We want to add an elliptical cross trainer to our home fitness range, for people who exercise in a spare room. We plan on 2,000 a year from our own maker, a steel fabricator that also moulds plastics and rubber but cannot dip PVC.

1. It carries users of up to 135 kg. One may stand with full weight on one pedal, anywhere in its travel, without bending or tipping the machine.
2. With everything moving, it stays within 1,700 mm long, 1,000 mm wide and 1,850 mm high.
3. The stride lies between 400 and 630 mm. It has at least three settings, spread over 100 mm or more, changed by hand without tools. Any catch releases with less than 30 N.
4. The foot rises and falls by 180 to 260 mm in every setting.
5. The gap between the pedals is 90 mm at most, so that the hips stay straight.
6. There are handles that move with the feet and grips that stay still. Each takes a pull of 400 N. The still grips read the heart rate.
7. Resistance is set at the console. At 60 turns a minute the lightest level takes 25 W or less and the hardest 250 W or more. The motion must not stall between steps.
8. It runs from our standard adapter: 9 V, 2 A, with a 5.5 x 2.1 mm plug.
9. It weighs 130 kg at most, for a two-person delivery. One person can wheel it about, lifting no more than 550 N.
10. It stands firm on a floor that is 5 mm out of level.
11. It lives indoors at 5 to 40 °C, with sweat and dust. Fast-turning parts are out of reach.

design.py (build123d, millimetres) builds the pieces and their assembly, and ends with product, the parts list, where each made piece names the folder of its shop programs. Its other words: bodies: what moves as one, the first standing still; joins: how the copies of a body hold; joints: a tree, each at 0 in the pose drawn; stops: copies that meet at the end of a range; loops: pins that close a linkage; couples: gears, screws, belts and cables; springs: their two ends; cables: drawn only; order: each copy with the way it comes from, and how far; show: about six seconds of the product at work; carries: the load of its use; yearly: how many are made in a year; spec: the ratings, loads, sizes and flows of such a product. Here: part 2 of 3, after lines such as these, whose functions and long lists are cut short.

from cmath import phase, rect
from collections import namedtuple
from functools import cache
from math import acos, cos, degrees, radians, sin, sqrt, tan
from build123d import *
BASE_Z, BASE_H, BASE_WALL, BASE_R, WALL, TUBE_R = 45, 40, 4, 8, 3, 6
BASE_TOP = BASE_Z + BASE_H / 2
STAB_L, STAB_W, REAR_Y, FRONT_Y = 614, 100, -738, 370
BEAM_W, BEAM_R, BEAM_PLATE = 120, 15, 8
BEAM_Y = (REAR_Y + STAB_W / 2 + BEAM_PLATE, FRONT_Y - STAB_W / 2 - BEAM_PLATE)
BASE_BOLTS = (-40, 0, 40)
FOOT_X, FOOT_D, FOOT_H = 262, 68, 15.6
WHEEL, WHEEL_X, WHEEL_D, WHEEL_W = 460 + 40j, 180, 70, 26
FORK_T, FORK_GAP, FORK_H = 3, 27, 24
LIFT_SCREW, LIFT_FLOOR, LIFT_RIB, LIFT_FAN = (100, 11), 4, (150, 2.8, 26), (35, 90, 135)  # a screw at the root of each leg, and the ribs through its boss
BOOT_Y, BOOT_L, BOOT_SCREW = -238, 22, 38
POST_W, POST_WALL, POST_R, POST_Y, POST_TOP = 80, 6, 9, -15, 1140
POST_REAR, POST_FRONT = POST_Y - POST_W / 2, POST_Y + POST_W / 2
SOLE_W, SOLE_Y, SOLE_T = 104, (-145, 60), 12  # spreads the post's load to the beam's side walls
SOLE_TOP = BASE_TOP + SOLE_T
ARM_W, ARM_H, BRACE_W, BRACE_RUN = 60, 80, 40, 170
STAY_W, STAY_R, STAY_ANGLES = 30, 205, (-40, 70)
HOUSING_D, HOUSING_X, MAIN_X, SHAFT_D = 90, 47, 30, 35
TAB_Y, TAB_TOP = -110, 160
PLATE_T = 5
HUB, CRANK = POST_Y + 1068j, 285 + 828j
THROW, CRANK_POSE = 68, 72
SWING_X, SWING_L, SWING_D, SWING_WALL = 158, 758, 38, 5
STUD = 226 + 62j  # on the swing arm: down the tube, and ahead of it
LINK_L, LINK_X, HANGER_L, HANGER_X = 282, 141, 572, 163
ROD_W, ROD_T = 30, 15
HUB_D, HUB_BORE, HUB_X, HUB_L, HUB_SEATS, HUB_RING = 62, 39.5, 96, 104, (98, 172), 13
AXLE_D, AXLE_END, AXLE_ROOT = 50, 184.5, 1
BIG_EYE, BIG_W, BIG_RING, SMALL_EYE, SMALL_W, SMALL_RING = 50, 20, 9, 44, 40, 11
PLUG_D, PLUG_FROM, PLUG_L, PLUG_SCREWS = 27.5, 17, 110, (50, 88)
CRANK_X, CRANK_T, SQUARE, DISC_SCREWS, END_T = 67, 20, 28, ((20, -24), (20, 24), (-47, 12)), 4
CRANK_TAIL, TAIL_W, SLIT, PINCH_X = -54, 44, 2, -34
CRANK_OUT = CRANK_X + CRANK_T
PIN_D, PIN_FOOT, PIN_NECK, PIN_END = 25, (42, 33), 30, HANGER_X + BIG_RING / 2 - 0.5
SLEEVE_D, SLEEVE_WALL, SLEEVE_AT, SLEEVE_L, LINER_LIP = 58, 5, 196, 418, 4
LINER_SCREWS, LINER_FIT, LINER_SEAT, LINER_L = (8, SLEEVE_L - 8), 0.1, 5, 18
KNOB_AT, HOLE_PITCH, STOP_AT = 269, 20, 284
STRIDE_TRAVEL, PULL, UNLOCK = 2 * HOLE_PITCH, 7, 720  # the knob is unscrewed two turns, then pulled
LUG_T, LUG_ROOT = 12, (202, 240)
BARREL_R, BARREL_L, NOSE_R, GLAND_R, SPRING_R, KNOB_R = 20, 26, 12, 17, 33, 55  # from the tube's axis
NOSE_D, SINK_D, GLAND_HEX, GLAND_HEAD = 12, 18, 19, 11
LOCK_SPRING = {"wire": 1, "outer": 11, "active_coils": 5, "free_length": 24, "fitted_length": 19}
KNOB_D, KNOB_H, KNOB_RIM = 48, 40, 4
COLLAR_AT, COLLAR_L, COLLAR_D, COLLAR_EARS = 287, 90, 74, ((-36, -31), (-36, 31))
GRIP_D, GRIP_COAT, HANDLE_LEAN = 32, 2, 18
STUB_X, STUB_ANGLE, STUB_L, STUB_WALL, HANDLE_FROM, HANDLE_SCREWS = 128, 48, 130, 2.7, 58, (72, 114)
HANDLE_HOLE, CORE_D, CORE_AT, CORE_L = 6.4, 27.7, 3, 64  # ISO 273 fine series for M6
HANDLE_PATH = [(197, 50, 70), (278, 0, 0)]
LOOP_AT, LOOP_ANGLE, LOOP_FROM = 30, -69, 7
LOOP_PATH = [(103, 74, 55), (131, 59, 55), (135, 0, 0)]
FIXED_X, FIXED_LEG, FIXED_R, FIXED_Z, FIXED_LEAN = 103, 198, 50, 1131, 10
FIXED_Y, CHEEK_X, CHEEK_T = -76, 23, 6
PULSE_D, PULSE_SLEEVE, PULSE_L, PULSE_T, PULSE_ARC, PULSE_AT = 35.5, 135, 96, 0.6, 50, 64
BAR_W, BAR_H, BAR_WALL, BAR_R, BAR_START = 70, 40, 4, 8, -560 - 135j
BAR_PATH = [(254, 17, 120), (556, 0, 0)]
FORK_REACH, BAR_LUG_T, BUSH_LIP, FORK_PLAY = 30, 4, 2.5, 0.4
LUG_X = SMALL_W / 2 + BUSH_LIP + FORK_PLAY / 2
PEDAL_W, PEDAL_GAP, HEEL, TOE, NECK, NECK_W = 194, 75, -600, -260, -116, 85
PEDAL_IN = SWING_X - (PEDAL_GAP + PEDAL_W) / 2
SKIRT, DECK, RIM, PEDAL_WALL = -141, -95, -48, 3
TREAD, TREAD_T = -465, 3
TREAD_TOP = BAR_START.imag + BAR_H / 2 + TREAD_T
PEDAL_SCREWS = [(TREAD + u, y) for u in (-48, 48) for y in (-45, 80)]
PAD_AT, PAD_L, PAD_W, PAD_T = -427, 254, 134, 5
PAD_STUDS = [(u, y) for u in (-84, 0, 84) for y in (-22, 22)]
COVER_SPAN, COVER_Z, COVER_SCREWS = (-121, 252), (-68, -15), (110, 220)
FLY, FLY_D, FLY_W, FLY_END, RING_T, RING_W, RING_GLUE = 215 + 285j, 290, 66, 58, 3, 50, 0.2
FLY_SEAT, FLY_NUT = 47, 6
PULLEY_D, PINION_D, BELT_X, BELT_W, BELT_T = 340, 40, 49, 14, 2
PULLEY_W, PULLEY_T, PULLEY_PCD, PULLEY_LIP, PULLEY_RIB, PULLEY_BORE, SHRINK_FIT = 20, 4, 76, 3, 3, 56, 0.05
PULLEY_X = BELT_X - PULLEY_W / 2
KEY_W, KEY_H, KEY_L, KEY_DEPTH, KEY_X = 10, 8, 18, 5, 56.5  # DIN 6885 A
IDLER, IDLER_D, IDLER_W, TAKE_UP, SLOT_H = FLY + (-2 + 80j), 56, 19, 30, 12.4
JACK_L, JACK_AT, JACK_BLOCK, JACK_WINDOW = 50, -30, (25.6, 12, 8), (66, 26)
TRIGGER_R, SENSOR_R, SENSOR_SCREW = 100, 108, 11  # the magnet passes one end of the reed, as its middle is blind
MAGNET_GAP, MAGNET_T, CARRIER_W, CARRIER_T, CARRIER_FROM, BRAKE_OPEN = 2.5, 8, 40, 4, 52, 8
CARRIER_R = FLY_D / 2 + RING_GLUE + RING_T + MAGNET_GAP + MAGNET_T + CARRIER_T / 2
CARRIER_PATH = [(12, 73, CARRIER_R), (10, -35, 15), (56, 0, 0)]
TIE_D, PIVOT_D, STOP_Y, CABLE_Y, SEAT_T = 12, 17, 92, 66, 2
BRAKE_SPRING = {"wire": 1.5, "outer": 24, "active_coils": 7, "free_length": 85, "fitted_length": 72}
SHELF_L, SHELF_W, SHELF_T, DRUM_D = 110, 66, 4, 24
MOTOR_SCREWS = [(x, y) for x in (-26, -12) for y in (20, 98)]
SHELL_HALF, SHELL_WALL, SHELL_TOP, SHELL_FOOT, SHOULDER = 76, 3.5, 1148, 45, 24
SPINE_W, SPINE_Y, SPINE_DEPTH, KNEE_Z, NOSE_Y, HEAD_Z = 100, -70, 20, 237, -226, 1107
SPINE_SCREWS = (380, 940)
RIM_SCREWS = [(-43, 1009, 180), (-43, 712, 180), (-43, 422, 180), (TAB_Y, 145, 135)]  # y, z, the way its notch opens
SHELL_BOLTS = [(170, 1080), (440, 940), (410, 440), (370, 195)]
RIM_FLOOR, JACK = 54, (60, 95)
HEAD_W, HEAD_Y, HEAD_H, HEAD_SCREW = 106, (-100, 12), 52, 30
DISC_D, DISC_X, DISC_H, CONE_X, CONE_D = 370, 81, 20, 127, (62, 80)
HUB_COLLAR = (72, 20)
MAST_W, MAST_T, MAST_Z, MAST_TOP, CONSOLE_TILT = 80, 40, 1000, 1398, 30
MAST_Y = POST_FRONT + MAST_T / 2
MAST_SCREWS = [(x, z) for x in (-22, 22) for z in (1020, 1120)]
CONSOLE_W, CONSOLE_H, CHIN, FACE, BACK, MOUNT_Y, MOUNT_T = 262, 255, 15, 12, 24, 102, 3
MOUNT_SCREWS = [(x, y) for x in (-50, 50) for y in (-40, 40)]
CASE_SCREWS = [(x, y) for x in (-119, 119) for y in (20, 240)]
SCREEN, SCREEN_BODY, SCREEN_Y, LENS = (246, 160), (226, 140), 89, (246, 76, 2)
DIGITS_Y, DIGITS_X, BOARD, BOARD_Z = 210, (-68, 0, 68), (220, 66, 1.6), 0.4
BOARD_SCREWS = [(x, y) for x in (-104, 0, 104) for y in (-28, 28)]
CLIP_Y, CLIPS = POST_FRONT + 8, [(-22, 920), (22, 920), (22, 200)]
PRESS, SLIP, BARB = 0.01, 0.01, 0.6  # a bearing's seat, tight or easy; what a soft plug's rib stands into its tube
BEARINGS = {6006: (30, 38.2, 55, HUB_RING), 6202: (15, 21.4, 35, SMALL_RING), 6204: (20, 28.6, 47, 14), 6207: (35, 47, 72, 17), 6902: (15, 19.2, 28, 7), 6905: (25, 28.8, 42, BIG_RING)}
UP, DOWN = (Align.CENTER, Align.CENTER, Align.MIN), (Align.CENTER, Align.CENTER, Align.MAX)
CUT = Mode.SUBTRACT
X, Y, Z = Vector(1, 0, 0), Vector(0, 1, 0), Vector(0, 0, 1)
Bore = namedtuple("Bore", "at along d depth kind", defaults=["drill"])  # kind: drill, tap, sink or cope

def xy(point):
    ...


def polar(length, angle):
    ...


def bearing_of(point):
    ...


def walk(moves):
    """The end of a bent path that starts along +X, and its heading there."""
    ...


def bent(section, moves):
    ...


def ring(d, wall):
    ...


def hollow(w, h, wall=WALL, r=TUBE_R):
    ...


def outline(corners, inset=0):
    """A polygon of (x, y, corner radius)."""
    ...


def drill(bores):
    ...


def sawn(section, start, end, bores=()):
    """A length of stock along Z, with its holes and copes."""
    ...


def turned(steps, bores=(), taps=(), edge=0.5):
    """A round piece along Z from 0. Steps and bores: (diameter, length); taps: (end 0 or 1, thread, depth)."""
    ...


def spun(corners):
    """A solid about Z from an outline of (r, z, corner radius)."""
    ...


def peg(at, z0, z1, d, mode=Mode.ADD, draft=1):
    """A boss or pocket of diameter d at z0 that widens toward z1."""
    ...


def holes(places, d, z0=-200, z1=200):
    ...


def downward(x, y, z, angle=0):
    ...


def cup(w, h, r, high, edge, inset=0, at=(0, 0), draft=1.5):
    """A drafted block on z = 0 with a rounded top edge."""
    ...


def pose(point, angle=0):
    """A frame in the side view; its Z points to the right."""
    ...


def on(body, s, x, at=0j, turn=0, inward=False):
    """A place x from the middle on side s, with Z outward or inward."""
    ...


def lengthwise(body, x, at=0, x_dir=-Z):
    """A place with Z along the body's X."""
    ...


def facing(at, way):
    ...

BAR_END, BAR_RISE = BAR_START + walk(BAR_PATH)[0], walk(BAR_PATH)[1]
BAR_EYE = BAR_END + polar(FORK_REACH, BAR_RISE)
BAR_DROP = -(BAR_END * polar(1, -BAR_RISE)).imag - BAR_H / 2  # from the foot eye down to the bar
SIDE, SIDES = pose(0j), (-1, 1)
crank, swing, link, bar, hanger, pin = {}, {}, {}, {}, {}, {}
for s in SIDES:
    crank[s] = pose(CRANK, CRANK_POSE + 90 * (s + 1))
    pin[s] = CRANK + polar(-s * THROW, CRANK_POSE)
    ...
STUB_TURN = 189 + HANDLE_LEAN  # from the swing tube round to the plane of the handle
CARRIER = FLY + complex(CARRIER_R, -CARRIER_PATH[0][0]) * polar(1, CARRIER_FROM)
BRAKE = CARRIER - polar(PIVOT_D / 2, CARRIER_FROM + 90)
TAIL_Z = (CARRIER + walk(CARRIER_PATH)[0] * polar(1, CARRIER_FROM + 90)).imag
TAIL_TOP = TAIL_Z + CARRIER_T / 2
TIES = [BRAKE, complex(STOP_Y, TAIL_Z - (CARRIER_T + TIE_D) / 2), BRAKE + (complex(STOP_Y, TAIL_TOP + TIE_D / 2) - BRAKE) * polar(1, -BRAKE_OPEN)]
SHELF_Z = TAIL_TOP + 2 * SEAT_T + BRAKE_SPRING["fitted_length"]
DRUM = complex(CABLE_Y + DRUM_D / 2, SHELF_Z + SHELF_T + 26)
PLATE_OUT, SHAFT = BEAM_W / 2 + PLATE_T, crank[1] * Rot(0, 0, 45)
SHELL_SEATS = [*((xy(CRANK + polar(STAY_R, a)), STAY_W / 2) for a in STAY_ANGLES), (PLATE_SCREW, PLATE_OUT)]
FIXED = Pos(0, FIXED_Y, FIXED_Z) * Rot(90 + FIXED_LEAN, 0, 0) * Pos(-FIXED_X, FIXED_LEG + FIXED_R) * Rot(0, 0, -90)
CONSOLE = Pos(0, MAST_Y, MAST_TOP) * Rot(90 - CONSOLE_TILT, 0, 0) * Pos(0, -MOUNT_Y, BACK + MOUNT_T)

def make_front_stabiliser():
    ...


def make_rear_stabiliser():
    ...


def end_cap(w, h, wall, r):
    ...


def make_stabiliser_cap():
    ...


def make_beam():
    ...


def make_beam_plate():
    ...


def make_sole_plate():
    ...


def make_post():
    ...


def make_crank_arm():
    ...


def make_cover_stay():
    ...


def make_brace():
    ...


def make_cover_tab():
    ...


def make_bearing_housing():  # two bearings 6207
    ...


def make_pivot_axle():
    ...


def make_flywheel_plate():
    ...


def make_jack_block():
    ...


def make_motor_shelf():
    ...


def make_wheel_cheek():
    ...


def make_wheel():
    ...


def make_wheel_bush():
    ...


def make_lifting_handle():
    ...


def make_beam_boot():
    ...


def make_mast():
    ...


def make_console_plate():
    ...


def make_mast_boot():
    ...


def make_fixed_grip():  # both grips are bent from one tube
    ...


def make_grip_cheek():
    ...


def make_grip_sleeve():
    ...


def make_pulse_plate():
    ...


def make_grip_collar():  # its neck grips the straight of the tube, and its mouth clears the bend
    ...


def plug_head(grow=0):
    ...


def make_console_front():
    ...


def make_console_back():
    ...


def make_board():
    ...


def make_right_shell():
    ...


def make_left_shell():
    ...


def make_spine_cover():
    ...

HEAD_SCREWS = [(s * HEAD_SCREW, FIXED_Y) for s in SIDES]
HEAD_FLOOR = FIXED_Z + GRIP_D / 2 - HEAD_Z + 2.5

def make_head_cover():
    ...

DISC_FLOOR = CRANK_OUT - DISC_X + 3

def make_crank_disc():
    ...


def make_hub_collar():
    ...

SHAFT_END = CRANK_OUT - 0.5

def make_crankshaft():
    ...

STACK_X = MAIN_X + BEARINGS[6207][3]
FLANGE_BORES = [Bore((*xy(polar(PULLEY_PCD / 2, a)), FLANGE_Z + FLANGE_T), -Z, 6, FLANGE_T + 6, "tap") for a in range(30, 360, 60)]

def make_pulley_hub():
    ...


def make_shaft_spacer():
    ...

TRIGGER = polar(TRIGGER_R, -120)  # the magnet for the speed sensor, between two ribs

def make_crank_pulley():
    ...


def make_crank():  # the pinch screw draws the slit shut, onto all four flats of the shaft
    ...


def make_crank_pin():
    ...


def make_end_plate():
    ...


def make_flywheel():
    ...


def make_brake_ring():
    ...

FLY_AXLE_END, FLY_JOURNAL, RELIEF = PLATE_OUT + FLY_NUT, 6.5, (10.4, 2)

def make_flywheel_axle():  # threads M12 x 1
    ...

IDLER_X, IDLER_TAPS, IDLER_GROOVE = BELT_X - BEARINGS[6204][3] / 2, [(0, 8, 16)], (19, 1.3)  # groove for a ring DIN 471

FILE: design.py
def make_idler_bush():  # one bearing 6204; the spigot runs in the plate's slot
    seat = BEARINGS[6204][3]
    return turned([(12, PLATE_T - 0.5), (27, BEAM_W / 2 - IDLER_X - seat), (20 + PRESS, seat), IDLER_GROOVE, (20 + PRESS, 2)], taps=IDLER_TAPS)

def make_idler_roller():
    shoulder = IDLER_X - BELT_X + IDLER_W / 2
    return turned([(IDLER_D, IDLER_W)], [(42, shoulder), (47 - PRESS, IDLER_W - shoulder)])


TIE_TAPS = [(0, 6, 14), (1, 6, 14)]


@cache
def make_tie_rod():
    return turned([(TIE_D, BEAM_W)], taps=TIE_TAPS)


def make_carrier_tube():
    return sawn(ring(PIVOT_D, 2.3), 0.5 - BEAM_W / 2, BEAM_W / 2 - 0.5)


CARRIER_BORES = [Bore((*xy((complex(CABLE_Y, TAIL_TOP) - CARRIER) * polar(1, -CARRIER_FROM - 90)), 0), (*xy(polar(1, -CARRIER_FROM - 180)), 0), 8, 10)]


def make_magnet_carrier():
    with BuildPart() as p:
        add(bent(flat_bar(CARRIER_T, CARRIER_W), CARRIER_PATH))
        drill(CARRIER_BORES)
    return p.part


def flat_bar(w, h):
    with BuildSketch() as s:
        Rectangle(w, h)
    return s.sketch


@cache
def make_spring_seat():
    return spun([(1.5, -3, 0), (3.85, -3, 0), (3.85, 0, 0), (13, 0, 0), (13, SEAT_T, 0), (10, SEAT_T, 0), (9.7, 8, 0), (7.9, 8, 0), (7.7, SEAT_T, 0), (1.5, SEAT_T, 0)])


def spring(sizes):
    return sawn(ring(sizes["outer"], sizes["wire"]), 0, sizes["fitted_length"])


def make_brake_spring():
    return spring(BRAKE_SPRING)


# ---------------------------------------------------------------- swing arm, handle and stride collar

HUB_DEPTHS = (HUB_SEATS[0] + HUB_RING - HUB_X, HUB_X + HUB_L - HUB_SEATS[1])


@cache
def make_hub():  # two bearings 6006
    inner, outer = HUB_DEPTHS
    return turned([(HUB_D, HUB_L)], [(55 - PRESS, inner), (HUB_BORE, HUB_L - inner - outer), (55 - PRESS, outer)])


@cache
def make_hub_spacer():  # the hub's bore keeps it in line for the axle
    length = HUB_SEATS[1] - HUB_SEATS[0] - HUB_RING
    return turned([(38, length)], [(30.3, length)])


SWING_SPAN = (24.5, SWING_L - 28)
SWING_BORES = [Bore((30, 0, 0), -X, HUB_D, 80, "cope"), *(Bore((s * SWING_D / 2, 0, STOP_AT), -s * X, 8, 14, "tap") for s in SIDES),
               *(Bore((s * SWING_D / 2, 0, KNOB_AT - k * HOLE_PITCH), -s * X, NOSE_D + 0.2, 14, "sink") for k in range(3) for s in SIDES),
               *(Bore((0, SWING_D / 2, SWING_L - z), -Y, 8.4, 12) for z in PLUG_SCREWS)]


@cache
def make_swing_tube():
    return sawn(ring(SWING_D, SWING_WALL), *SWING_SPAN, SWING_BORES)


HUB_WAY = Vector(-sin(radians(STUB_ANGLE)), 0, cos(radians(STUB_ANGLE)))
STUB_SPAN = (20, STUB_L)
STUB_BORES = [Bore(HUB_WAY * -30, HUB_WAY, HUB_D, 120, "cope"), *(Bore((0, SWING_D / 2, z), -Y, HANDLE_HOLE, SWING_D + 5) for z in HANDLE_SCREWS)]


@cache
def make_handle_stub():
    return sawn(ring(SWING_D, STUB_WALL), *STUB_SPAN, STUB_BORES)


HANDLE_BORES = [Bore((x - HANDLE_FROM, 0, GRIP_D / 2), -Z, HANDLE_HOLE, GRIP_D + 5) for x in HANDLE_SCREWS]


@cache
def make_handle_tube():
    with BuildPart() as p:
        add(bent(ring(GRIP_D, 2), HANDLE_PATH))
        drill(HANDLE_BORES)
    return p.part


CORE_BORES = [Bore((0, CORE_D / 2, z - HANDLE_FROM - CORE_AT), -Y, 6, CORE_D + 7, "tap") for z in HANDLE_SCREWS]


def handle_core_blank():
    return turned([(CORE_D, CORE_L)])


@cache
def make_handle_core():  # by it the screws draw the handle tight against the stub's wall; the nuts then lock them
    with BuildPart() as p:
        add(handle_core_blank())
        drill(CORE_BORES)
    return p.part


LOOP_WAY = X.rotate(Axis.Z, -LOOP_ANGLE)
LOOP_BORES = [Bore(X * -LOOP_FROM - LOOP_WAY * 30, LOOP_WAY, GRIP_D, 80, "cope")]


@cache
def make_handle_loop():
    with BuildPart() as p:
        add(bent(ring(GRIP_D, 2), LOOP_PATH))
        drill(LOOP_BORES)
    return p.part


LOOP_ROOT, LOOP_HEADING = walk([HANDLE_PATH[0], (LOOP_AT, 0, 0)])
LOOP = Location(xy(LOOP_ROOT), LOOP_HEADING + LOOP_ANGLE) * Pos(LOOP_FROM, 0)


def tip(moves):
    end, heading = walk(moves)
    return Location(xy(end), heading) * Rot(0, 90, 0)


@cache
def handle_body(coat):
    """The outside of a handle with its plugs, or of the coat on it, which begins at the stub."""
    with BuildPart() as p:
        for place, path, start, grow in ((Pos(), HANDLE_PATH, STUB_L - HANDLE_FROM + 0.5, coat), (LOOP, LOOP_PATH, -LOOP_FROM, 0.9 * coat)):
            start *= bool(coat)
            with BuildSketch(mode=Mode.PRIVATE) as section:
                Circle(GRIP_D / 2 + grow)
            add(bent(section.sketch, [(path[0][0] - start, *path[0][1:]), *path[1:]]).moved(place * Pos(start, 0)))
            add(spun([*plug_head(grow), (0, 0, 0)]).moved(place * tip(path)))
    return p.part


@cache
def make_handle_grip():
    with BuildPart() as p:
        add(handle_body(GRIP_COAT))
        add(handle_body(0), mode=CUT)
    return p.part


PLUG_BORES = [Bore((20, 0, -PLUG_FROM), -X, SMALL_EYE, 60, "cope"), *(Bore((0, PLUG_D / 2, z - PLUG_FROM), -Y, 8, PLUG_D + 7, "tap") for z in PLUG_SCREWS)]


def foot_plug_blank():
    return turned([(PLUG_D, PLUG_L - PLUG_FROM)])


@cache
def make_foot_plug():
    with BuildPart() as p:
        add(foot_plug_blank())
        drill(PLUG_BORES)
    return p.part


@cache
def make_small_eye():  # two bearings 6202
    seat = (35 - PRESS, SMALL_RING)
    return turned([(SMALL_EYE, SMALL_W)], [seat, (30, SMALL_W - 2 * SMALL_RING), seat])


@cache
def make_joint_bush():  # two of them butt inside an eye, and stay in its bearings
    return turned([(20, BUSH_LIP), (15 + PRESS, SMALL_W / 2)], [(10.2, BUSH_LIP + SMALL_W / 2)], edge=0.4)


CLIP_D, CLIP_W, EYE_RIM = 44.5, 1.85, (BIG_W - BIG_RING) / 2  # groove for a ring DIN 472


@cache
def make_big_eye():  # one bearing 6905
    return turned([(BIG_EYE, BIG_W)], [(38, EYE_RIM), (42 - PRESS, BIG_RING), (CLIP_D, CLIP_W), (42 - PRESS, EYE_RIM - CLIP_W)])


def rod(length, first, second):
    """Span and copes of a tube between two eyes."""
    back = [sqrt(d * d - ROD_W * ROD_W) / 2 + 0.3 for d in (first, second)]
    return (back[0], length - back[1]), [Bore((0, ROD_T, z), -Y, d, 3 * ROD_T, "cope") for z, d in ((0, first), (length, second))]


LINK_SPAN, LINK_BORES = rod(LINK_L, BIG_EYE, BIG_EYE)
HANGER_SPAN, HANGER_BORES = rod(HANGER_L, SMALL_EYE, BIG_EYE)


@cache
def make_link_tube():
    return sawn(hollow(ROD_W, ROD_T, 2, 3), *LINK_SPAN, LINK_BORES)


@cache
def make_hanger_tube():
    return sawn(hollow(ROD_W, ROD_T, 2, 3), *HANGER_SPAN, HANGER_BORES)


@cache
def make_pin_spacer():
    length = HANGER_X - LINK_X - BIG_RING
    return turned([(PIN_NECK, length)], [(PIN_D + 0.2, length)], edge=0.3)


SLEEVE_BORES = [Bore((SLEEVE_D / 2, 0, KNOB_AT - SLEEVE_AT), -X, 26.2, 20), *(Bore((-SLEEVE_D / 2, 0, z), X, 3, 10, "tap") for z in LINER_SCREWS)]
SLOT_AT, SLOT_L, SLOT_W = STOP_AT - SLEEVE_AT + STRIDE_TRAVEL / 2, STRIDE_TRAVEL + 13, 15  # only its ends meet the head of the stop screw


@cache
def make_sleeve():
    with BuildPart() as p:
        add(sawn(ring(SLEEVE_D, SLEEVE_WALL), 0, SLEEVE_L, SLEEVE_BORES))
        with BuildSketch(Plane.YZ), Locations((0, SLOT_AT)):
            SlotOverall(SLOT_L, SLOT_W, rotation=90)
        extrude(amount=-SLEEVE_D, mode=CUT)
    return p.part


def liner_blank():  # the seat under its lip has no draft, so that it stays tight in the cold
    r, seat, bore = SLEEVE_D / 2, SLEEVE_D / 2 - SLEEVE_WALL + LINER_FIT / 2, SWING_D / 2 + 0.2
    with BuildPart() as p:
        add(spun([(r, 0, 0), (r - 0.2, LINER_LIP, 3), (bore, LINER_LIP, 0), (bore + 0.2, -LINER_L, 0), (seat - 0.6, -LINER_L, 0), (seat - 0.14, 1 - LINER_L, 0),
                  (seat, -LINER_SEAT, 0), (seat, 0, 0)]))
        for angle in range(15, 360, 30):
            peg(xy(polar(seat + 0.4, angle)), 0, -LINER_L, 4, CUT, 0.6)
    return p.part


LINER_BORES = [Bore((SLEEVE_D / 2 - SLEEVE_WALL + LINER_FIT, 0, -LINER_SCREWS[0]), -X, 3.2, 8)]


@cache
def make_liner():
    with BuildPart() as p:
        add(liner_blank())
        drill(LINER_BORES)
    return p.part


@cache
def make_collar_lug():
    r = SLEEVE_D / 2
    with BuildPart() as p:
        with BuildSketch():
            add(outline([(LUG_ROOT[0] - STUD.real, r - STUD.imag, 0), (LUG_ROOT[1] - STUD.real, r - STUD.imag, 0), (LUG_ROOT[1] - STUD.real, -14, 6), (20, -4, 12), (20, 20, 18), (-20, 20, 18)]))
        extrude(amount=LUG_T / 2, both=True)
        holes([(0, 0)], 20.3)
    return p.part


STUD_TAPS = [(1, 8, 15)]

@cache
def make_link_stud():
    return turned([(20, LUG_T + 3), (PIN_NECK, SWING_X - LUG_T / 2 - LINK_X - BIG_RING / 2), (PIN_D - SLIP, BIG_RING - 0.5)], taps=STUD_TAPS, edge=1)


BARREL_THREAD = 18


@cache
def make_barrel():  # thread M18 x 1.5
    return turned([(26, BARREL_L)], [(16.5, BARREL_L - BARREL_THREAD), (18, BARREL_THREAD)])


GLAND_THREAD, GLAND_NECK, SPRING_SEAT = (13, 33), KNOB_R - GLAND_R, SPRING_R + LOCK_SPRING["fitted_length"]
GLAND_L = GLAND_NECK + GLAND_HEAD


def gland_blank():  # thread M18 x 1.5; screwed down, its cone seats in the tube's countersink and presses the tube against the liners
    start = GLAND_THREAD[0]
    return spun([(0, 0, 0), (7, 0, 0), (8, 1, 0), (8, start - 1, 0), (9, start, 0), (9, GLAND_NECK, 0), (11, GLAND_NECK, 0), (11, GLAND_L - 1, 0), (10, GLAND_L, 0), (0, GLAND_L, 0)])

@cache
def make_gland():
    with BuildPart() as p:
        add(gland_blank())
        with BuildSketch(Plane.XY.offset(GLAND_NECK)):
            Circle(12)
            RegularPolygon(GLAND_HEX / 2, 6, major_radius=False, mode=CUT)
        extrude(amount=GLAND_HEAD, mode=CUT)
        holes([(0, 0)], NOSE_D, 0, SPRING_SEAT - GLAND_R)
        holes([(0, 0)], 6.2)
    return p.part


LOCK_THREAD, NOSE_PLAY = 10, 0.1


@cache
def make_lock_pin(play=NOSE_PLAY):  # thread M6 for the knob; the nose is ground
    shoulder = SPRING_SEAT - PULL
    return turned([(NOSE_D - play, SPRING_R - NOSE_R), (8.5, shoulder - SPRING_R), (6, KNOB_R + GLAND_HEAD + LOCK_THREAD - shoulder)], edge=0.8)


@cache
def make_lock_spring():
    return spring(LOCK_SPRING)


def knob_body(inset):
    r = KNOB_D / 2 - inset
    return spun([(0, KNOB_RIM, 0), (r, KNOB_RIM, 0), (r - 1, KNOB_H - inset, 8 - inset), (0, KNOB_H - inset, 0)])


@cache
def make_knob():
    with BuildPart() as p:
        add(knob_body(0))
        for a in range(15, 360, 30):
            peg(xy(polar(KNOB_D / 2 + 1.7, a)), KNOB_RIM - 1, KNOB_H, 6, CUT, 2)
        add(knob_body(3.8), mode=CUT)
        peg((0, 0), 0, KNOB_H - 2, 27, draft=0.6)
        with BuildSketch():  # slides on the gland's hexagon, and turns it
            RegularPolygon(GLAND_HEX / 2 + 0.3, 6, major_radius=False)
        extrude(amount=KNOB_H - 3.8, taper=0.6, mode=CUT)
        peg((0, 0), GLAND_HEAD, KNOB_H - 2, 13, draft=0.6)
        peg((0, 0), GLAND_HEAD + LOCK_THREAD, GLAND_HEAD, 6.85, CUT, 0.55)
        peg((0, 0), KNOB_H - 4, GLAND_HEAD + LOCK_THREAD, 6.1, CUT, 0.7)
    return p.part


def collar_body(inset):
    """A barrel about Y, with the knob's side toward +X."""
    r, h = COLLAR_D / 2 - inset, COLLAR_L / 2 - inset
    with BuildPart() as p:
        with BuildSketch():
            add(outline([(0, -h - 3, 0), (r - 4.5, -h, 0), (r + 0.6, -10, 150), (r - 3, h, 0), (0, h + 3, 0)]))
        revolve(axis=Axis.Y)
    return p.part.rotate(Axis.Y, 90)


def collar_bores(grow=0):
    """The seat on the sleeve, and the opening for the barrel."""
    return [Plane.XZ * Cylinder(SLEEVE_D / 2 + 0.1 + grow, 2 * COLLAR_L, rotation=(0, 0, -90), mode=Mode.PRIVATE),
            Plane((0, KNOB_AT - COLLAR_AT, 0), x_dir=-Z, z_dir=X) * Cylinder(13.15 + grow, COLLAR_D, align=UP, mode=Mode.PRIVATE)]


def collar_pockets(grow=0):
    with BuildPart() as p:
        for at in COLLAR_EARS:  # each takes a screw's head or holds its nut
            with BuildSketch(downward(*at, 30)):
                RegularPolygon(3.1 + grow, 6, major_radius=False, rotation=30)
            extrude(amount=27 + grow, taper=0.6)
    return p.part


@cache
def make_collar_cover_a():
    with BuildPart() as p:
        add(collar_body(0))
        add(cup(10, 2 * COLLAR_EARS[1][1], 1, 3.5, 0, at=(COLLAR_EARS[1][0], 0)))
        add(collar_body(2.5), mode=CUT)
        for at in COLLAR_EARS:
            peg(at, 16, 0, 11)
        for bore in collar_bores():
            add(bore, mode=CUT)
        add(collar_pockets(), mode=CUT)
        holes(COLLAR_EARS, 3.4)
        split(bisect_by=Plane.XY)
    return p.part


@cache
def make_collar_cover_b():
    return mirror(make_collar_cover_a(), Plane.XZ)


# ---------------------------------------------------------------- pedal bar and pedal

BAR_BORES = [Bore((*xy(complex(u, -BAR_DROP) * polar(1, BAR_RISE) - BAR_START), 0), (*xy(polar(1, BAR_RISE - 90)), 0), 3, 9, "tap") for u in COVER_SCREWS]


@cache
def make_pedal_bar():
    with BuildPart() as p:
        add(bent(hollow(BAR_H, BAR_W, BAR_WALL, BAR_R), BAR_PATH))
        drill(BAR_BORES)
    return p.part


@cache
def make_bar_cap():
    return end_cap(BAR_W, BAR_H, BAR_WALL, BAR_R)


def lug(corners):
    with BuildPart() as p:
        with BuildSketch():
            add(outline(corners))
        extrude(amount=BAR_LUG_T / 2, both=True)
        holes([(0, 0)], 10.4)
    return p.part


@cache
def make_bar_lug():
    return lug([(-30, -BAR_DROP, 0), (30, -BAR_DROP, 0), (14, 18, 17), (-14, 18, 17)])


@cache
def make_fork_lug():  # its tongue stands in the end of the bar
    r, h, t = -FORK_REACH, BAR_H / 2, BAR_H / 2 - BAR_WALL - 0.2
    return lug([(r - 25, -t, 0), (r, -t, 0), (r, -h, 0), (18, -h, 18), (18, h, 18), (r, h, 0), (r, t, 0), (r - 25, t, 0)])


@cache
def make_pedal_plate():
    with BuildPart() as p:
        with BuildSketch():  # its tongue carries the ball of the foot
            add(outline([(-90, -56, 12), (90, -56, 12), (90, -35, 4), (150, -35, 10), (150, 52, 10), (90, 52, 4), (90, 92, 12), (-90, 92, 12)]))
        extrude(amount=TREAD_T / 2, both=True)
        holes([(u - TREAD, y) for u, y in PEDAL_SCREWS], 5.5)
    return p.part


@cache
def pedal_body(inset):
    """The right pedal: X forward, Y inward, Z up."""
    with BuildPart() as p:
        for z, lean in ((SKIRT, 0), (-30, 7)):
            out, inner, neck = PEDAL_IN - PEDAL_W / 2 + lean, PEDAL_IN + PEDAL_W / 2 - lean, NECK_W / 2 + 2 - lean / 5
            with BuildSketch(Plane.XY.offset(z)):
                add(outline([(HEEL + lean, out, 12), (TOE - lean, out, 45), (TOE + 40, -neck, 40), (NECK - lean / 5, -neck, 4), (NECK - lean / 5, neck, 4),
                             (TOE + 35 - lean, neck, 45), (TOE - lean, inner, 40), (HEEL + lean, inner, 12)], inset))
        loft(ruled=True)
        with BuildSketch(Plane.XZ):
            add(outline([(HEEL - 20, SKIRT - 20, 0), (NECK + 20, SKIRT - 20, 0), (NECK + 20, -44, 0), (TOE - 15, RIM - 14, 120), (HEEL + 75, RIM, 30),
                         (HEEL + 45, DECK + 4, 20), (HEEL - 20, DECK - 14, 0)], inset))
        extrude(amount=PEDAL_W, both=True, mode=Mode.INTERSECT)
        with BuildSketch(downward(TOE - 222, PEDAL_IN, RIM + 10)):
            RectangleRounded(400 + 2 * inset, PEDAL_W - 27 + 2 * inset, 36 + inset)
        extrude(amount=RIM + 10 - DECK + inset, taper=13, mode=CUT)
    return p.part


def pedal_notch():
    """Room for the bar at the neck."""
    return cup(30, BAR_W + 6, 3, -56 - SKIRT, 0, at=(NECK, 0)).moved(Pos(0, 0, SKIRT))


@cache
def make_right_pedal():
    with BuildPart() as ribs:
        with BuildSketch(downward(PAD_AT, PEDAL_IN, RIM)):
            with GridLocations(42, 0, 6, 1):
                Rectangle(3, PEDAL_W)
            with GridLocations(0, 80, 1, 2):
                Rectangle(PAD_L, 3)
        extrude(amount=RIM - TREAD_TOP, taper=0.6)
        for at in PEDAL_SCREWS:
            peg(at, TREAD_TOP, RIM, 10, draft=0.6)
        add(pedal_body(PEDAL_WALL / 2), mode=Mode.INTERSECT)
    with BuildPart() as p:
        add(pedal_body(0))
        add(pedal_body(PEDAL_WALL), mode=CUT)
        add(ribs.part)
        add(pedal_notch(), mode=CUT)
        holes(PEDAL_SCREWS, 3.8, TREAD_TOP, DECK - PEDAL_WALL)
        holes([(PAD_AT + u, PEDAL_IN + y) for u, y in PAD_STUDS], 8)
    return p.part


def make_left_pedal():
    return mirror(make_right_pedal(), Plane.XZ)


@cache
def make_pedal_pad():
    u, w = PAD_L / 2, PAD_W / 2
    with BuildPart() as p:
        with BuildSketch():
            add(outline([(-u, 6 - w, 16), (0, -w - 1, 900), (u, 6 - w, 16), (u, w - 6, 16), (0, w + 1, 900), (-u, w - 6, 16)]))
        extrude(amount=PAD_T)
        with BuildSketch(Plane.XY.offset(PAD_T - 1.5)):
            for y in (54, 42, 30, 18):
                with BuildLine():
                    for s in SIDES:
                        ThreePointArc((-2 * y, s * (0.8 * y)), (0, s * y), (2 * y, s * (0.8 * y)))
                trace(line_width=4)
        extrude(amount=2, mode=CUT)
        for at in PAD_STUDS:
            peg(at, -PEDAL_WALL, 0, 7.9, draft=0.6)
            peg(at, -PEDAL_WALL - 4, -PEDAL_WALL, 7, draft=15)
    return p.part


COVER_FLOOR = -BAR_DROP - COVER_Z[0] + 2.5


@cache
def bar_cover_body(inset):
    with BuildPart() as p:
        add(cup(COVER_SPAN[1] - COVER_SPAN[0], NECK_W, 9, COVER_Z[1] - COVER_Z[0], 6, inset, (sum(COVER_SPAN) / 2, 0)))
        for u in COVER_SCREWS:
            peg((u, 0), COVER_FLOOR - inset, 60, 9 + 2 * inset, CUT)
    return p.part


def bar_cover_notches():
    with BuildPart() as p:
        for u in COVER_SPAN:
            add(cup(30, BAR_W + 4, 3, COVER_FLOOR - 2, 0, at=(u, 0)))
    return p.part


@cache
def make_bar_cover():
    with BuildPart() as p:
        add(bar_cover_body(0))
        add(bar_cover_body(2.5), mode=CUT)
        add(bar_cover_notches(), mode=CUT)
        with BuildSketch():
            RectangleRounded(68, 2 * (LUG_X + BAR_LUG_T) + 3, 3)
        extrude(amount=60, mode=CUT)
        holes([(u, 0) for u in COVER_SCREWS], 3.4)
    return p.part


# ---------------------------------------------------------------- bought parts

HEADS = {"ISO7380": {3: (5.7, 1.65, 2), 4: (7.6, 2.2, 2.5), 5: (9.5, 2.75, 3), 6: (10.5, 3.3, 4), 8: (14, 4.4, 5), 10: (17.5, 5.5, 6)}, "ISO4017": {5: (8, 3.5), 10: (16, 6.4)},
         "ISO4762": {3: (5.5, 3, 2.5), 4: (7, 4, 3), 6: (10, 6, 5), 8: (13, 8, 6), 10: (16, 10, 8)}, "TAPPING": {2.9: (5.5, 2.4, 1.6), 4.2: (8, 3.4, 2.5), 4.8: (9.5, 3.7, 3)}}
NUTS = {"ISO4032": {10: (16, 8.4, 0)}, "ISO4035": {8: (13, 4, 0), 12: (18, FLY_NUT, 0)},
        "ISO10511": {3: (5.5, 2.4, 1.6), 6: (10, 5.2, 1.8), 8: (13, 6.8, 2.4), 10: (16, 8.4, 3)}}


@cache
def make_screw(kind, d, length):
    with BuildPart() as p:
        if kind == "ISO4017":
            flats, high = HEADS[kind][d]
            with BuildSketch():
                RegularPolygon(flats / 2, 6, major_radius=False)
            extrude(amount=high)
        else:
            head, high, key = HEADS[kind][d]
            Cylinder(head / 2, high, align=UP)
            fillet(p.edges().sort_by(Axis.Z)[-1], high * (0.1 if kind == "ISO4762" else 0.75))
            with BuildSketch(Plane.XY.offset(high)):
                RegularPolygon(key / 2, 6, major_radius=False)
            extrude(amount=-high / 2, mode=CUT)
        Cylinder(d / 2, length, align=DOWN)
    return p.part


@cache
def make_set_screw(d, length):
    with BuildPart() as p:
        Cylinder(d / 2, length, align=DOWN)
        with BuildSketch():
            RegularPolygon(d / 4, 6, major_radius=False)
        extrude(amount=-d / 2, mode=CUT)
    return p.part


@cache
def make_nut(kind, d):
    flats, high, collar = NUTS[kind][d]
    with BuildPart() as p:
        with BuildSketch():
            RegularPolygon(flats / 2, 6, major_radius=False)
        extrude(amount=high)
        Cylinder(flats / 2 - 0.5, high + collar, align=UP)
        holes([(0, 0)], d)
    return p.part


@cache
def make_washer(bore, d, t):
    return sawn(ring(d, (d - bore) / 2), 0, t)


@cache
def make_clip(bore, d, t):
    with BuildPart() as p:
        add(make_washer(bore, d, t))
        Box(d, d / 4, 4, align=(Align.MIN, Align.CENTER, Align.CENTER), mode=CUT)
    return p.part


@cache
def make_insert(d, length):
    return sawn(ring(d + 1, 0.5), -length, 0)


@cache
def make_inner_ring(number):
    bore, split_d, _, width = BEARINGS[number]
    ring = make_washer(bore, split_d, width)
    return chamfer(ring.edges().filter_by(GeomType.CIRCLE).group_by(SortBy.RADIUS)[0], AXLE_ROOT + 0.1) if number == 6006 else ring


@cache
def make_outer_ring(number):
    _, split_d, d, width = BEARINGS[number]
    with BuildPart() as p:
        add(make_washer(split_d + 0.2, d, width))
        drill([Bore((0, 0, 0), Z, d - 5, 0.3), Bore((0, 0, width), -Z, d - 5, 0.3)])
    return p.part


@cache
def make_pin(d, length):
    return turned([(d, length)], edge=0.3)


@cache
def make_foot():
    r = FOOT_D / 2
    return spun([(0, 0, 0), (r, 0, 1), (r - 5, FOOT_H, 2), (5, FOOT_H, 0), (5, FOOT_H + 32, 0), (0, FOOT_H + 32, 0)])


@cache
def make_rivet_nut():
    return turned([(17, 1), (13, 16)], [(10, 17)], edge=0.2)


@cache
def make_nut_cap():
    with BuildPart() as p:
        add(spun([(0, 0, 0), (13.5, 0, 0), (13, 20, 3), (0, 20, 0)]))
        with BuildSketch():
            RegularPolygon(7.96, 6, major_radius=False)
        extrude(amount=18, mode=CUT)
    return p.part


def make_grommet(hole, bore, grip):
    return turned([(hole + 4, 1.5), (hole + 0.5, grip + 1)], [(bore, grip + 2.5)], edge=0.2)


@cache
def make_cable_clip():
    with BuildPart() as p:
        Box(18, 16, 12)
        holes([(0, 0)], 12)
    return p.part


def make_key():
    with BuildPart() as p:
        with BuildSketch():
            SlotOverall(KEY_L, KEY_W)
        extrude(amount=KEY_H)
    return p.part


def belt_face(grow):
    """The area inside the belt: round both pulleys and behind the idler."""
    wheels = [(CRANK, PULLEY_D / 2 + grow), (IDLER, -IDLER_D / 2 - BELT_T + grow), (FLY, PINION_D / 2 + grow)]
    normals = [bearing_of(b - a) - degrees(acos((ra - rb) / abs(b - a))) for (a, ra), (b, rb) in zip(wheels, wheels[1:] + wheels[:1])]
    with BuildSketch() as s:
        with BuildLine():
            for k, (c, r) in enumerate(wheels):
                (after, after_r), start, end = wheels[(k + 1) % 3], normals[k - 1], normals[k]
                wrap = (end - start) % 360 - 360 * (r < 0)
                ThreePointArc([xy(c + polar(r, start + wrap * f)) for f in (0, 0.5, 1)])
                Line(xy(c + polar(r, end)), xy(after + polar(after_r, end)))
        make_face()
    return s.sketch


def make_belt():
    with BuildPart() as p:
        with BuildSketch():
            add(belt_face(BELT_T))
            add(belt_face(0), mode=CUT)
        extrude(amount=BELT_W / 2, both=True)
    return p.part


@cache
def make_brake_magnet():
    with BuildPart() as p:
        with BuildSketch(Plane.XZ), Locations((CARRIER_R - CARRIER_T / 2 - MAGNET_T / 2, 0)):
            Rectangle(MAGNET_T, CARRIER_W)
        revolve(axis=Axis.Z, revolution_arc=9)
    return p.part


def make_gear_motor():
    with BuildPart() as p:
        with Locations((-19, 59, 0)):
            Box(26, 90, 48, align=UP)
        fillet(p.edges().filter_by(Axis.X).group_by(Axis.Z)[-1], 12)
        holes(MOTOR_SCREWS, 4, 0, 10)
        drill([Bore((0, DRUM.real - POST_FRONT, DRUM.imag - SHELF_Z - SHELF_T), -X, 6.1, 18)])
    return p.part


def make_cable_drum():
    return turned([(6, 14), (DRUM_D + 4, 2), (DRUM_D - 1.5, 4), (DRUM_D + 4, 2)])


def make_speed_sensor():
    with BuildPart() as p:
        Box(32, 14, 6, align=UP)
        holes([(s * SENSOR_SCREW, 0) for s in SIDES], 3.2)
    return p.part


def make_socket():
    with BuildPart() as p:
        add(spun([(0, -13, 0), (3.25, -13, 0), (3.25, -8, 0), (4, -8, 0), (4, 0, 0), (5, 0, 0), (5, 2, 0), (0, 2, 0)]))
        holes([(0, 0)], 5.6, -7, 2)
    return p.part


def make_screen():
    with BuildPart() as p:
        add(cup(*SCREEN, 7, 5, 1.5))
        Box(*SCREEN_BODY, 9, align=DOWN)
        with Locations((0, 0, 5)):
            Box(*SCREEN_BODY, 0.6, align=DOWN, mode=CUT)
    return p.part


# ---------------------------------------------------------------- places of the sub-assemblies

stub = {s: on(swing[s], s, STUB_X, turn=STUB_TURN) * Rot(0, STUB_ANGLE, 0) for s in SIDES}
handle = {s: stub[s] * Plane((0, 0, HANDLE_FROM), x_dir=Z, z_dir=Y).location for s in SIDES}
loop = {s: handle[s] * LOOP for s in SIDES}
collar = {s: swing[s] * Plane((COLLAR_AT, 0, s * SWING_X), x_dir=s * Z, z_dir=s * Y).location for s in SIDES}
deck = {s: bar[s] * Pos(0, 0, s * SWING_X) * Rot(-90, 0, 0) for s in SIDES}
cover = {s: deck[s] * Rot(0, -BAR_RISE, 0) * Pos(0, 0, COVER_Z[0]) for s in SIDES}
grip = {s: FIXED * Plane((0, (s + 1) * FIXED_X, 0), x_dir=Y, z_dir=X).location for s in SIDES}
ENDS = ((REAR_Y, 1), (FRONT_Y, -1))  # each stabiliser, and the way to the beam
FEET = [Pos(s * FOOT_X, y) for y, _ in ENDS for s in SIDES]
JOINTS = [(0j, s) for s in SIDES] + [(BAR_EYE, s) for s in SIDES]
JOINT_RINGS = [on(bar[s], s, SWING_X + e * SMALL_W / 2, at, inward=e > 0) for at in (0j, BAR_EYE) for e in SIDES for s in SIDES]
BIG_EYES = [on(body[s], s, x, at) for body, x, at in ((link, LINK_X, 0j), (link, LINK_X, LINK_L), (hanger, HANGER_X, HANGER_L)) for s in SIDES]
PIN_ENDS = [on(swing[s], s, LINK_X - BIG_RING / 2, STUD, inward=True) for s in SIDES] + [on(crank[s], s, HANGER_X + BIG_RING / 2, THROW) for s in SIDES]
SHAFT_ENDS = [on(SIDE, s, x, at) for x, at in ((HUB_SEATS[1] + HUB_RING, HUB), (CRANK_OUT, CRANK)) for s in SIDES]
MOUNTS = [CONSOLE * facing((x, y + MOUNT_Y, -BACK), -Z) for x, y in MOUNT_SCREWS]
JACK_WAY, OVER = Plane((PLATE_OUT - PLATE_T / 2, *xy(IDLER)), x_dir=Z, z_dir=-Y).location, Rot(180, 0, 0)

if __name__ == "__main__":
    assembly = Compound(children=[
        Plane.XZ.location * Pos(0, BASE_Z, -BEAM_Y[1]) * make_beam(),  # Beam-1
        *[Plane.XZ.location * Pos(0, BASE_Z, -y) * make_beam_plate() for y in (BEAM_Y[0], BEAM_Y[1] + BEAM_PLATE)],  # Beam plate
        Pos(0, sum(SOLE_Y) / 2, BASE_TOP) * make_sole_plate(),  # Sole plate-1
        Pos(0, POST_Y) * make_post(),  # Post-1
        Plane((0, POST_FRONT, CRANK.imag), x_dir=Z, z_dir=Y).location * make_crank_arm(),  # Crank beam-1

        Plane((0, POST_FRONT, CRANK.imag - ARM_H / 2 - BRACE_RUN), x_dir=Y - Z, z_dir=Y + Z).location * make_brace(),  # Brace-1
        Pos(0, TAB_Y, SOLE_TOP) * make_cover_tab(),  # Cover tab-1
        *[lengthwise(pose(CRANK, a), 0, 0, Y) * make_cover_stay() for a in STAY_ANGLES],  # Cover stay
        on(SIDE, 1, -HOUSING_X, CRANK) * make_bearing_housing(),  # Bearing housing-1
        on(SIDE, 1, -AXLE_END, HUB) * make_pivot_axle(),  # Pivot axle-1
        *[on(SIDE, 1, x) * make_flywheel_plate() for x in (-PLATE_OUT, BEAM_W / 2)],  # Flywheel plate
        JACK_WAY * Pos(0, 0, -JACK_AT) * make_jack_block(),  # Jack block-1
        Pos(0, POST_FRONT, SHELF_Z) * make_motor_shelf(),  # Motor shelf-1
        pose(complex(REAR_Y, BASE_Z)) * make_rear_stabiliser(),  # Rear stabiliser-1
        pose(complex(FRONT_Y, BASE_Z)) * Rot(0, 180, 0) * make_front_stabiliser(),  # Front stabiliser-1
        *[on(SIDE, s, STAB_L / 2, complex(y, BASE_Z)) * make_stabiliser_cap() for y, _ in ENDS for s in SIDES],  # Stabiliser cap
        *[facing((x, y + e * (STAB_W / 2 - BASE_WALL), BASE_Z), -e * Y) * make_screw("ISO4762", 8, 16) for y, e in ENDS for x in BASE_BOLTS],  # Base screw
        *[at * Pos(0, 0, BASE_Z - BASE_H / 2 - 1) * make_rivet_nut() for at in FEET],  # Rivet nut
        *[at * Pos(0, 0, FOOT_H) * make_nut("ISO4032", 10) for at in FEET],  # Foot nut
        *[at * make_foot() for at in FEET],  # Levelling foot
        *[on(SIDE, 1, s * WHEEL_X + e * (FORK_GAP + FORK_T) / 2, complex(FRONT_Y + STAB_W / 2, BASE_Z)) * make_wheel_cheek() for e in SIDES for s in SIDES],  # Wheel cheek
        *[on(SIDE, s, WHEEL_X, WHEEL) * make_wheel() for s in SIDES],  # Transport wheel
        *[on(SIDE, s, WHEEL_X - FORK_GAP / 2, WHEEL) * make_wheel_bush() for s in SIDES],  # Wheel bush
        *[on(SIDE, s, WHEEL_X + FORK_GAP / 2 + FORK_T, WHEEL) * make_screw("ISO7380", 8, 45) for s in SIDES],  # Wheel screw
        *[on(SIDE, s, WHEEL_X - FORK_GAP / 2 - FORK_T, WHEEL, inward=True) * make_nut("ISO10511", 8) for s in SIDES],  # Wheel nut
        Pos(0, REAR_Y - STAB_W / 2, BASE_TOP - BASE_H) * make_lifting_handle(),  # Lifting handle-1
        *[Pos(s * LIFT_SCREW[0], REAR_Y - STAB_W / 2 + LIFT_SCREW[1], BASE_TOP + LIFT_FLOOR) * make_screw("ISO7380", 5, 10) for s in SIDES],  # Lifting screw
        Pos(0, BOOT_Y, BASE_Z) * make_beam_boot(),  # Beam boot-1
        *[Pos(s * BOOT_SCREW, BOOT_Y, BASE_TOP + 4) * make_screw("ISO7380", 4, 10) for s in SIDES],  # Boot screw

        on(SHAFT, 1, -SHAFT_END) * make_crankshaft(),  # Crankshaft-1
        *[on(SIDE, s, MAIN_X, CRANK) * make_inner_ring(6207) for s in SIDES],  # Main bearing inner
        *[on(SIDE, s, MAIN_X, CRANK) * make_outer_ring(6207) for s in SIDES],  # Main bearing outer
        SHAFT * Plane((SHAFT_D / 2 - KEY_DEPTH, 0, KEY_X), x_dir=Z, z_dir=X).location * make_key(),  # Key-1
        on(SHAFT, 1, STACK_X) * make_pulley_hub(),  # Pulley hub-1
        on(crank[-1], -1, STACK_X) * make_shaft_spacer(),  # Shaft spacer-1
        on(SHAFT, 1, PULLEY_X) * make_crank_pulley(),  # Crank pulley-1
        *[SHAFT * facing((*b.at[:2], PULLEY_X + PULLEY_W - PULLEY_T), -Z) * make_screw("ISO7380", 6, 10) for b in FLANGE_BORES],  # Pulley screw
        on(SHAFT, 1, PULLEY_X + PULLEY_RIB, TRIGGER) * make_pin(10, 5),  # Sensor magnet-1
        *[on(crank[s], s, CRANK_X) * make_crank() for s in SIDES],  # Crank
        *[on(crank[s], s, CRANK_X) * facing((PINCH_X, TAIL_W / 2, CRANK_T / 2), Y) * make_screw("ISO4762", 10, 40) for s in SIDES],  # Pinch screw
        *[on(crank[s], s, CRANK_X - 3, THROW) * make_crank_pin() for s in SIDES],  # Crank pin
        *[at * make_end_plate() for at in SHAFT_ENDS],  # End plate
        *[at * Pos(0, 0, END_T) * make_screw("ISO7380", 10, 25) for at in SHAFT_ENDS],  # End screw
        *[on(crank[s], s, DISC_X) * make_crank_disc() for s in SIDES],  # Crank disc
        *[on(crank[s], s, DISC_X + DISC_FLOOR) * Pos(*at) * make_screw("ISO7380", 5, 12) for at in DISC_SCREWS for s in SIDES],  # Disc screw
        pose(FLY) * make_flywheel(),  # Flywheel-1
        pose(FLY) * make_brake_ring(),  # Brake ring-1
        on(SIDE, 1, -FLY_AXLE_END, FLY) * make_flywheel_axle(),  # Flywheel axle-1
        *[on(SIDE, s, FLY_SEAT, FLY) * make_inner_ring(6902) for s in SIDES],  # Flywheel bearing inner
        *[on(SIDE, s, FLY_SEAT, FLY) * make_outer_ring(6902) for s in SIDES],  # Flywheel bearing outer
        *[on(SIDE, s, x, FLY) * make_nut("ISO4035", 12) for x in (BEAM_W / 2 - FLY_NUT, PLATE_OUT) for s in SIDES],  # Axle nut
        on(SIDE, 1, PLATE_OUT + 2, IDLER) * make_screw("ISO7380", 8, 16),  # Idler screw-1
        on(SIDE, 1, PLATE_OUT - 0.5, IDLER, inward=True) * make_idler_bush(),  # Idler bush-1
        on(SIDE, 1, PLATE_OUT, IDLER) * make_washer(8.4, 24, 2),  # Idler washer-1
        on(SIDE, 1, IDLER_X - 0.05, IDLER, inward=True) * make_clip(IDLER_GROOVE[0], 24, 1.2),  # Idler clip-1
        on(SIDE, 1, BELT_X - IDLER_W / 2, IDLER) * make_idler_roller(),  # Idler roller-1
        JACK_WAY * Pos(0, 0, 6 + JACK_L) * make_screw("ISO4017", 5, JACK_L),  # Jack screw-1
        on(SIDE, 1, IDLER_X, IDLER) * make_inner_ring(6204),  # Idler bearing inner-1
        on(SIDE, 1, IDLER_X, IDLER) * make_outer_ring(6204),  # Idler bearing outer-1
        on(SIDE, 1, BELT_X) * make_belt(),  # Belt-1
        *[on(SIDE, 1, -BEAM_W / 2, at) * make_tie_rod() for at in TIES],  # Tie rod
        *[on(SIDE, s, PLATE_OUT, at) * make_screw("ISO7380", 6, 16) for s in SIDES for at in TIES],  # Tie screw
        pose(BRAKE) * make_carrier_tube(),  # Carrier tube-1
        pose(CARRIER, CARRIER_FROM + 90) * make_magnet_carrier(),  # Magnet carrier-1
        *[pose(FLY, 66 + 9.5 * k) * make_brake_magnet() for k in range(6)],  # Brake magnet
        Pos(0, CABLE_Y, TAIL_Z - CARRIER_T / 2) * OVER * make_washer(1.6, 12, 6),  # Cable nipple-1
        *[Pos(x, CLIP_Y, z) * make_cable_clip() for x, z in CLIPS],  # Cable clip
        *[at * make_spring_seat() for at in (Pos(0, CABLE_Y, TAIL_TOP), Pos(0, CABLE_Y, SHELF_Z) * OVER)],  # Spring seat
        Pos(0, CABLE_Y, TAIL_TOP + SEAT_T) * make_brake_spring(),  # Brake spring-1
        Pos(0, POST_FRONT, SHELF_Z + SHELF_T) * make_gear_motor(),  # Gear motor-1
        on(SIDE, 1, -18, DRUM) * make_cable_drum(),  # Cable drum-1
        *[facing((x, y + POST_FRONT, SHELF_Z), -Z) * make_screw("ISO4762", 4, 12) for x, y in MOTOR_SCREWS],  # Motor screw
        on(SIDE, 1, ARM_W / 2, CRANK - SENSOR_R) * make_speed_sensor(),  # Speed sensor-1
        *[on(SIDE, 1, ARM_W / 2 + 6, CRANK - SENSOR_R + s * SENSOR_SCREW) * make_screw("ISO4762", 3, 10) for s in SIDES],  # Sensor screw

        on(SIDE, -1, 0) * make_left_shell(),  # Left shell-1
        on(SIDE, 1, 0) * make_right_shell(),  # Right shell-1
        *[on(SIDE, s, RIM_FLOOR, complex(y, z)) * make_screw("ISO7380", 4, 20) for s in SIDES for y, z, _ in RIM_SCREWS],  # Rim screw
        *[on(SIDE, 1, SHELL_WALL, complex(*at)) * make_screw("TAPPING", 4.2, 16) for at in SHELL_BOLTS],  # Shell screw
        *[on(SIDE, s, seat + SHELL_WALL, complex(*at)) * make_screw("ISO7380", 4, 10) for s in SIDES for at, seat in SHELL_SEATS],  # Stay screw
        on(SIDE, 1, SHELL_HALF - 0.5, complex(*JACK)) * make_socket(),  # Power socket-1
        on(SIDE, 1, SHELL_HALF - 5, complex(*JACK), inward=True) * make_nut("ISO4035", 8),  # Socket nut-1
        Plane.XZ.location * make_spine_cover(),  # Spine cover-1
        *[facing((0, POST_REAR + POST_WALL, z), Y) * make_screw("TAPPING", 4.2, 16) for z in SPINE_SCREWS],  # Spine screw
        Pos(0, 0, HEAD_Z) * make_head_cover(),  # Head cover-1
        *[Pos(*at, HEAD_Z + HEAD_FLOOR) * make_screw("TAPPING", 4.2, 9.5) for at in HEAD_SCREWS],  # Head screw
        *[on(SIDE, s, HUB_X - 1 - HUB_COLLAR[1], HUB) * make_hub_collar() for s in SIDES],  # Hub collar

        FIXED * make_fixed_grip(),  # Fixed grip-1
        *[on(SIDE, 1, s * CHEEK_X) * make_grip_cheek() for s in SIDES],  # Grip cheek
        Pos(0, FIXED_Y, FIXED_Z + GRIP_D / 2 + 1.5) * OVER * make_grommet(7, 4, 2),  # Grip grommet-1
        *[grip[s] * make_grip_sleeve() for s in SIDES],  # Grip sleeve
        *[grip[s] * Pos(0, 0, PULSE_AT) * Rot(0, 0, 90 * e - PULSE_ARC / 2) * make_pulse_plate() for e in SIDES for s in SIDES],  # Pulse plate
        *[on(SIDE, s, HEAD_W / 2 + 0.2, complex(FIXED_Y, FIXED_Z)) * make_grip_collar() for s in SIDES],  # Grip collar
        Pos(0, MAST_Y, MAST_Z) * make_mast(),  # Mast-1
        *[facing((x, POST_FRONT + WALL, z), Y) * make_screw("ISO4762", 6, 10) for x, z in MAST_SCREWS],  # Mast screw
        Pos(0, MAST_Y, SHELL_TOP + 0.2) * make_mast_boot(),  # Mast boot-1
        CONSOLE * Pos(0, MOUNT_Y, -BACK - MOUNT_T) * make_console_plate(),  # Console plate-1
        CONSOLE * Pos(0, MOUNT_Y, 1.5 - BACK) * OVER * make_grommet(24, 19, MOUNT_T),  # Mast grommet-1
        CONSOLE * make_console_front(),  # Console front-1
        CONSOLE * Rot(0, 180, 0) * make_console_back(),  # Console back-1
        *[at * make_insert(5, 8) for at in MOUNTS],  # Console insert
        *[at * Pos(0, 0, MOUNT_T) * make_screw("ISO7380", 5, 10) for at in MOUNTS],  # Console screw
        *[CONSOLE * facing((*at, -3), -Z) * make_screw("TAPPING", 2.9, 9.5) for at in CASE_SCREWS],  # Case screw
        CONSOLE * Pos(0, DIGITS_Y, BOARD_Z - BOARD[2]) * make_board(),  # Console board-1
        *[CONSOLE * facing((x, y + DIGITS_Y, BOARD_Z - BOARD[2]), -Z) * make_screw("TAPPING", 2.9, 9.5) for x, y in BOARD_SCREWS],  # Board screw
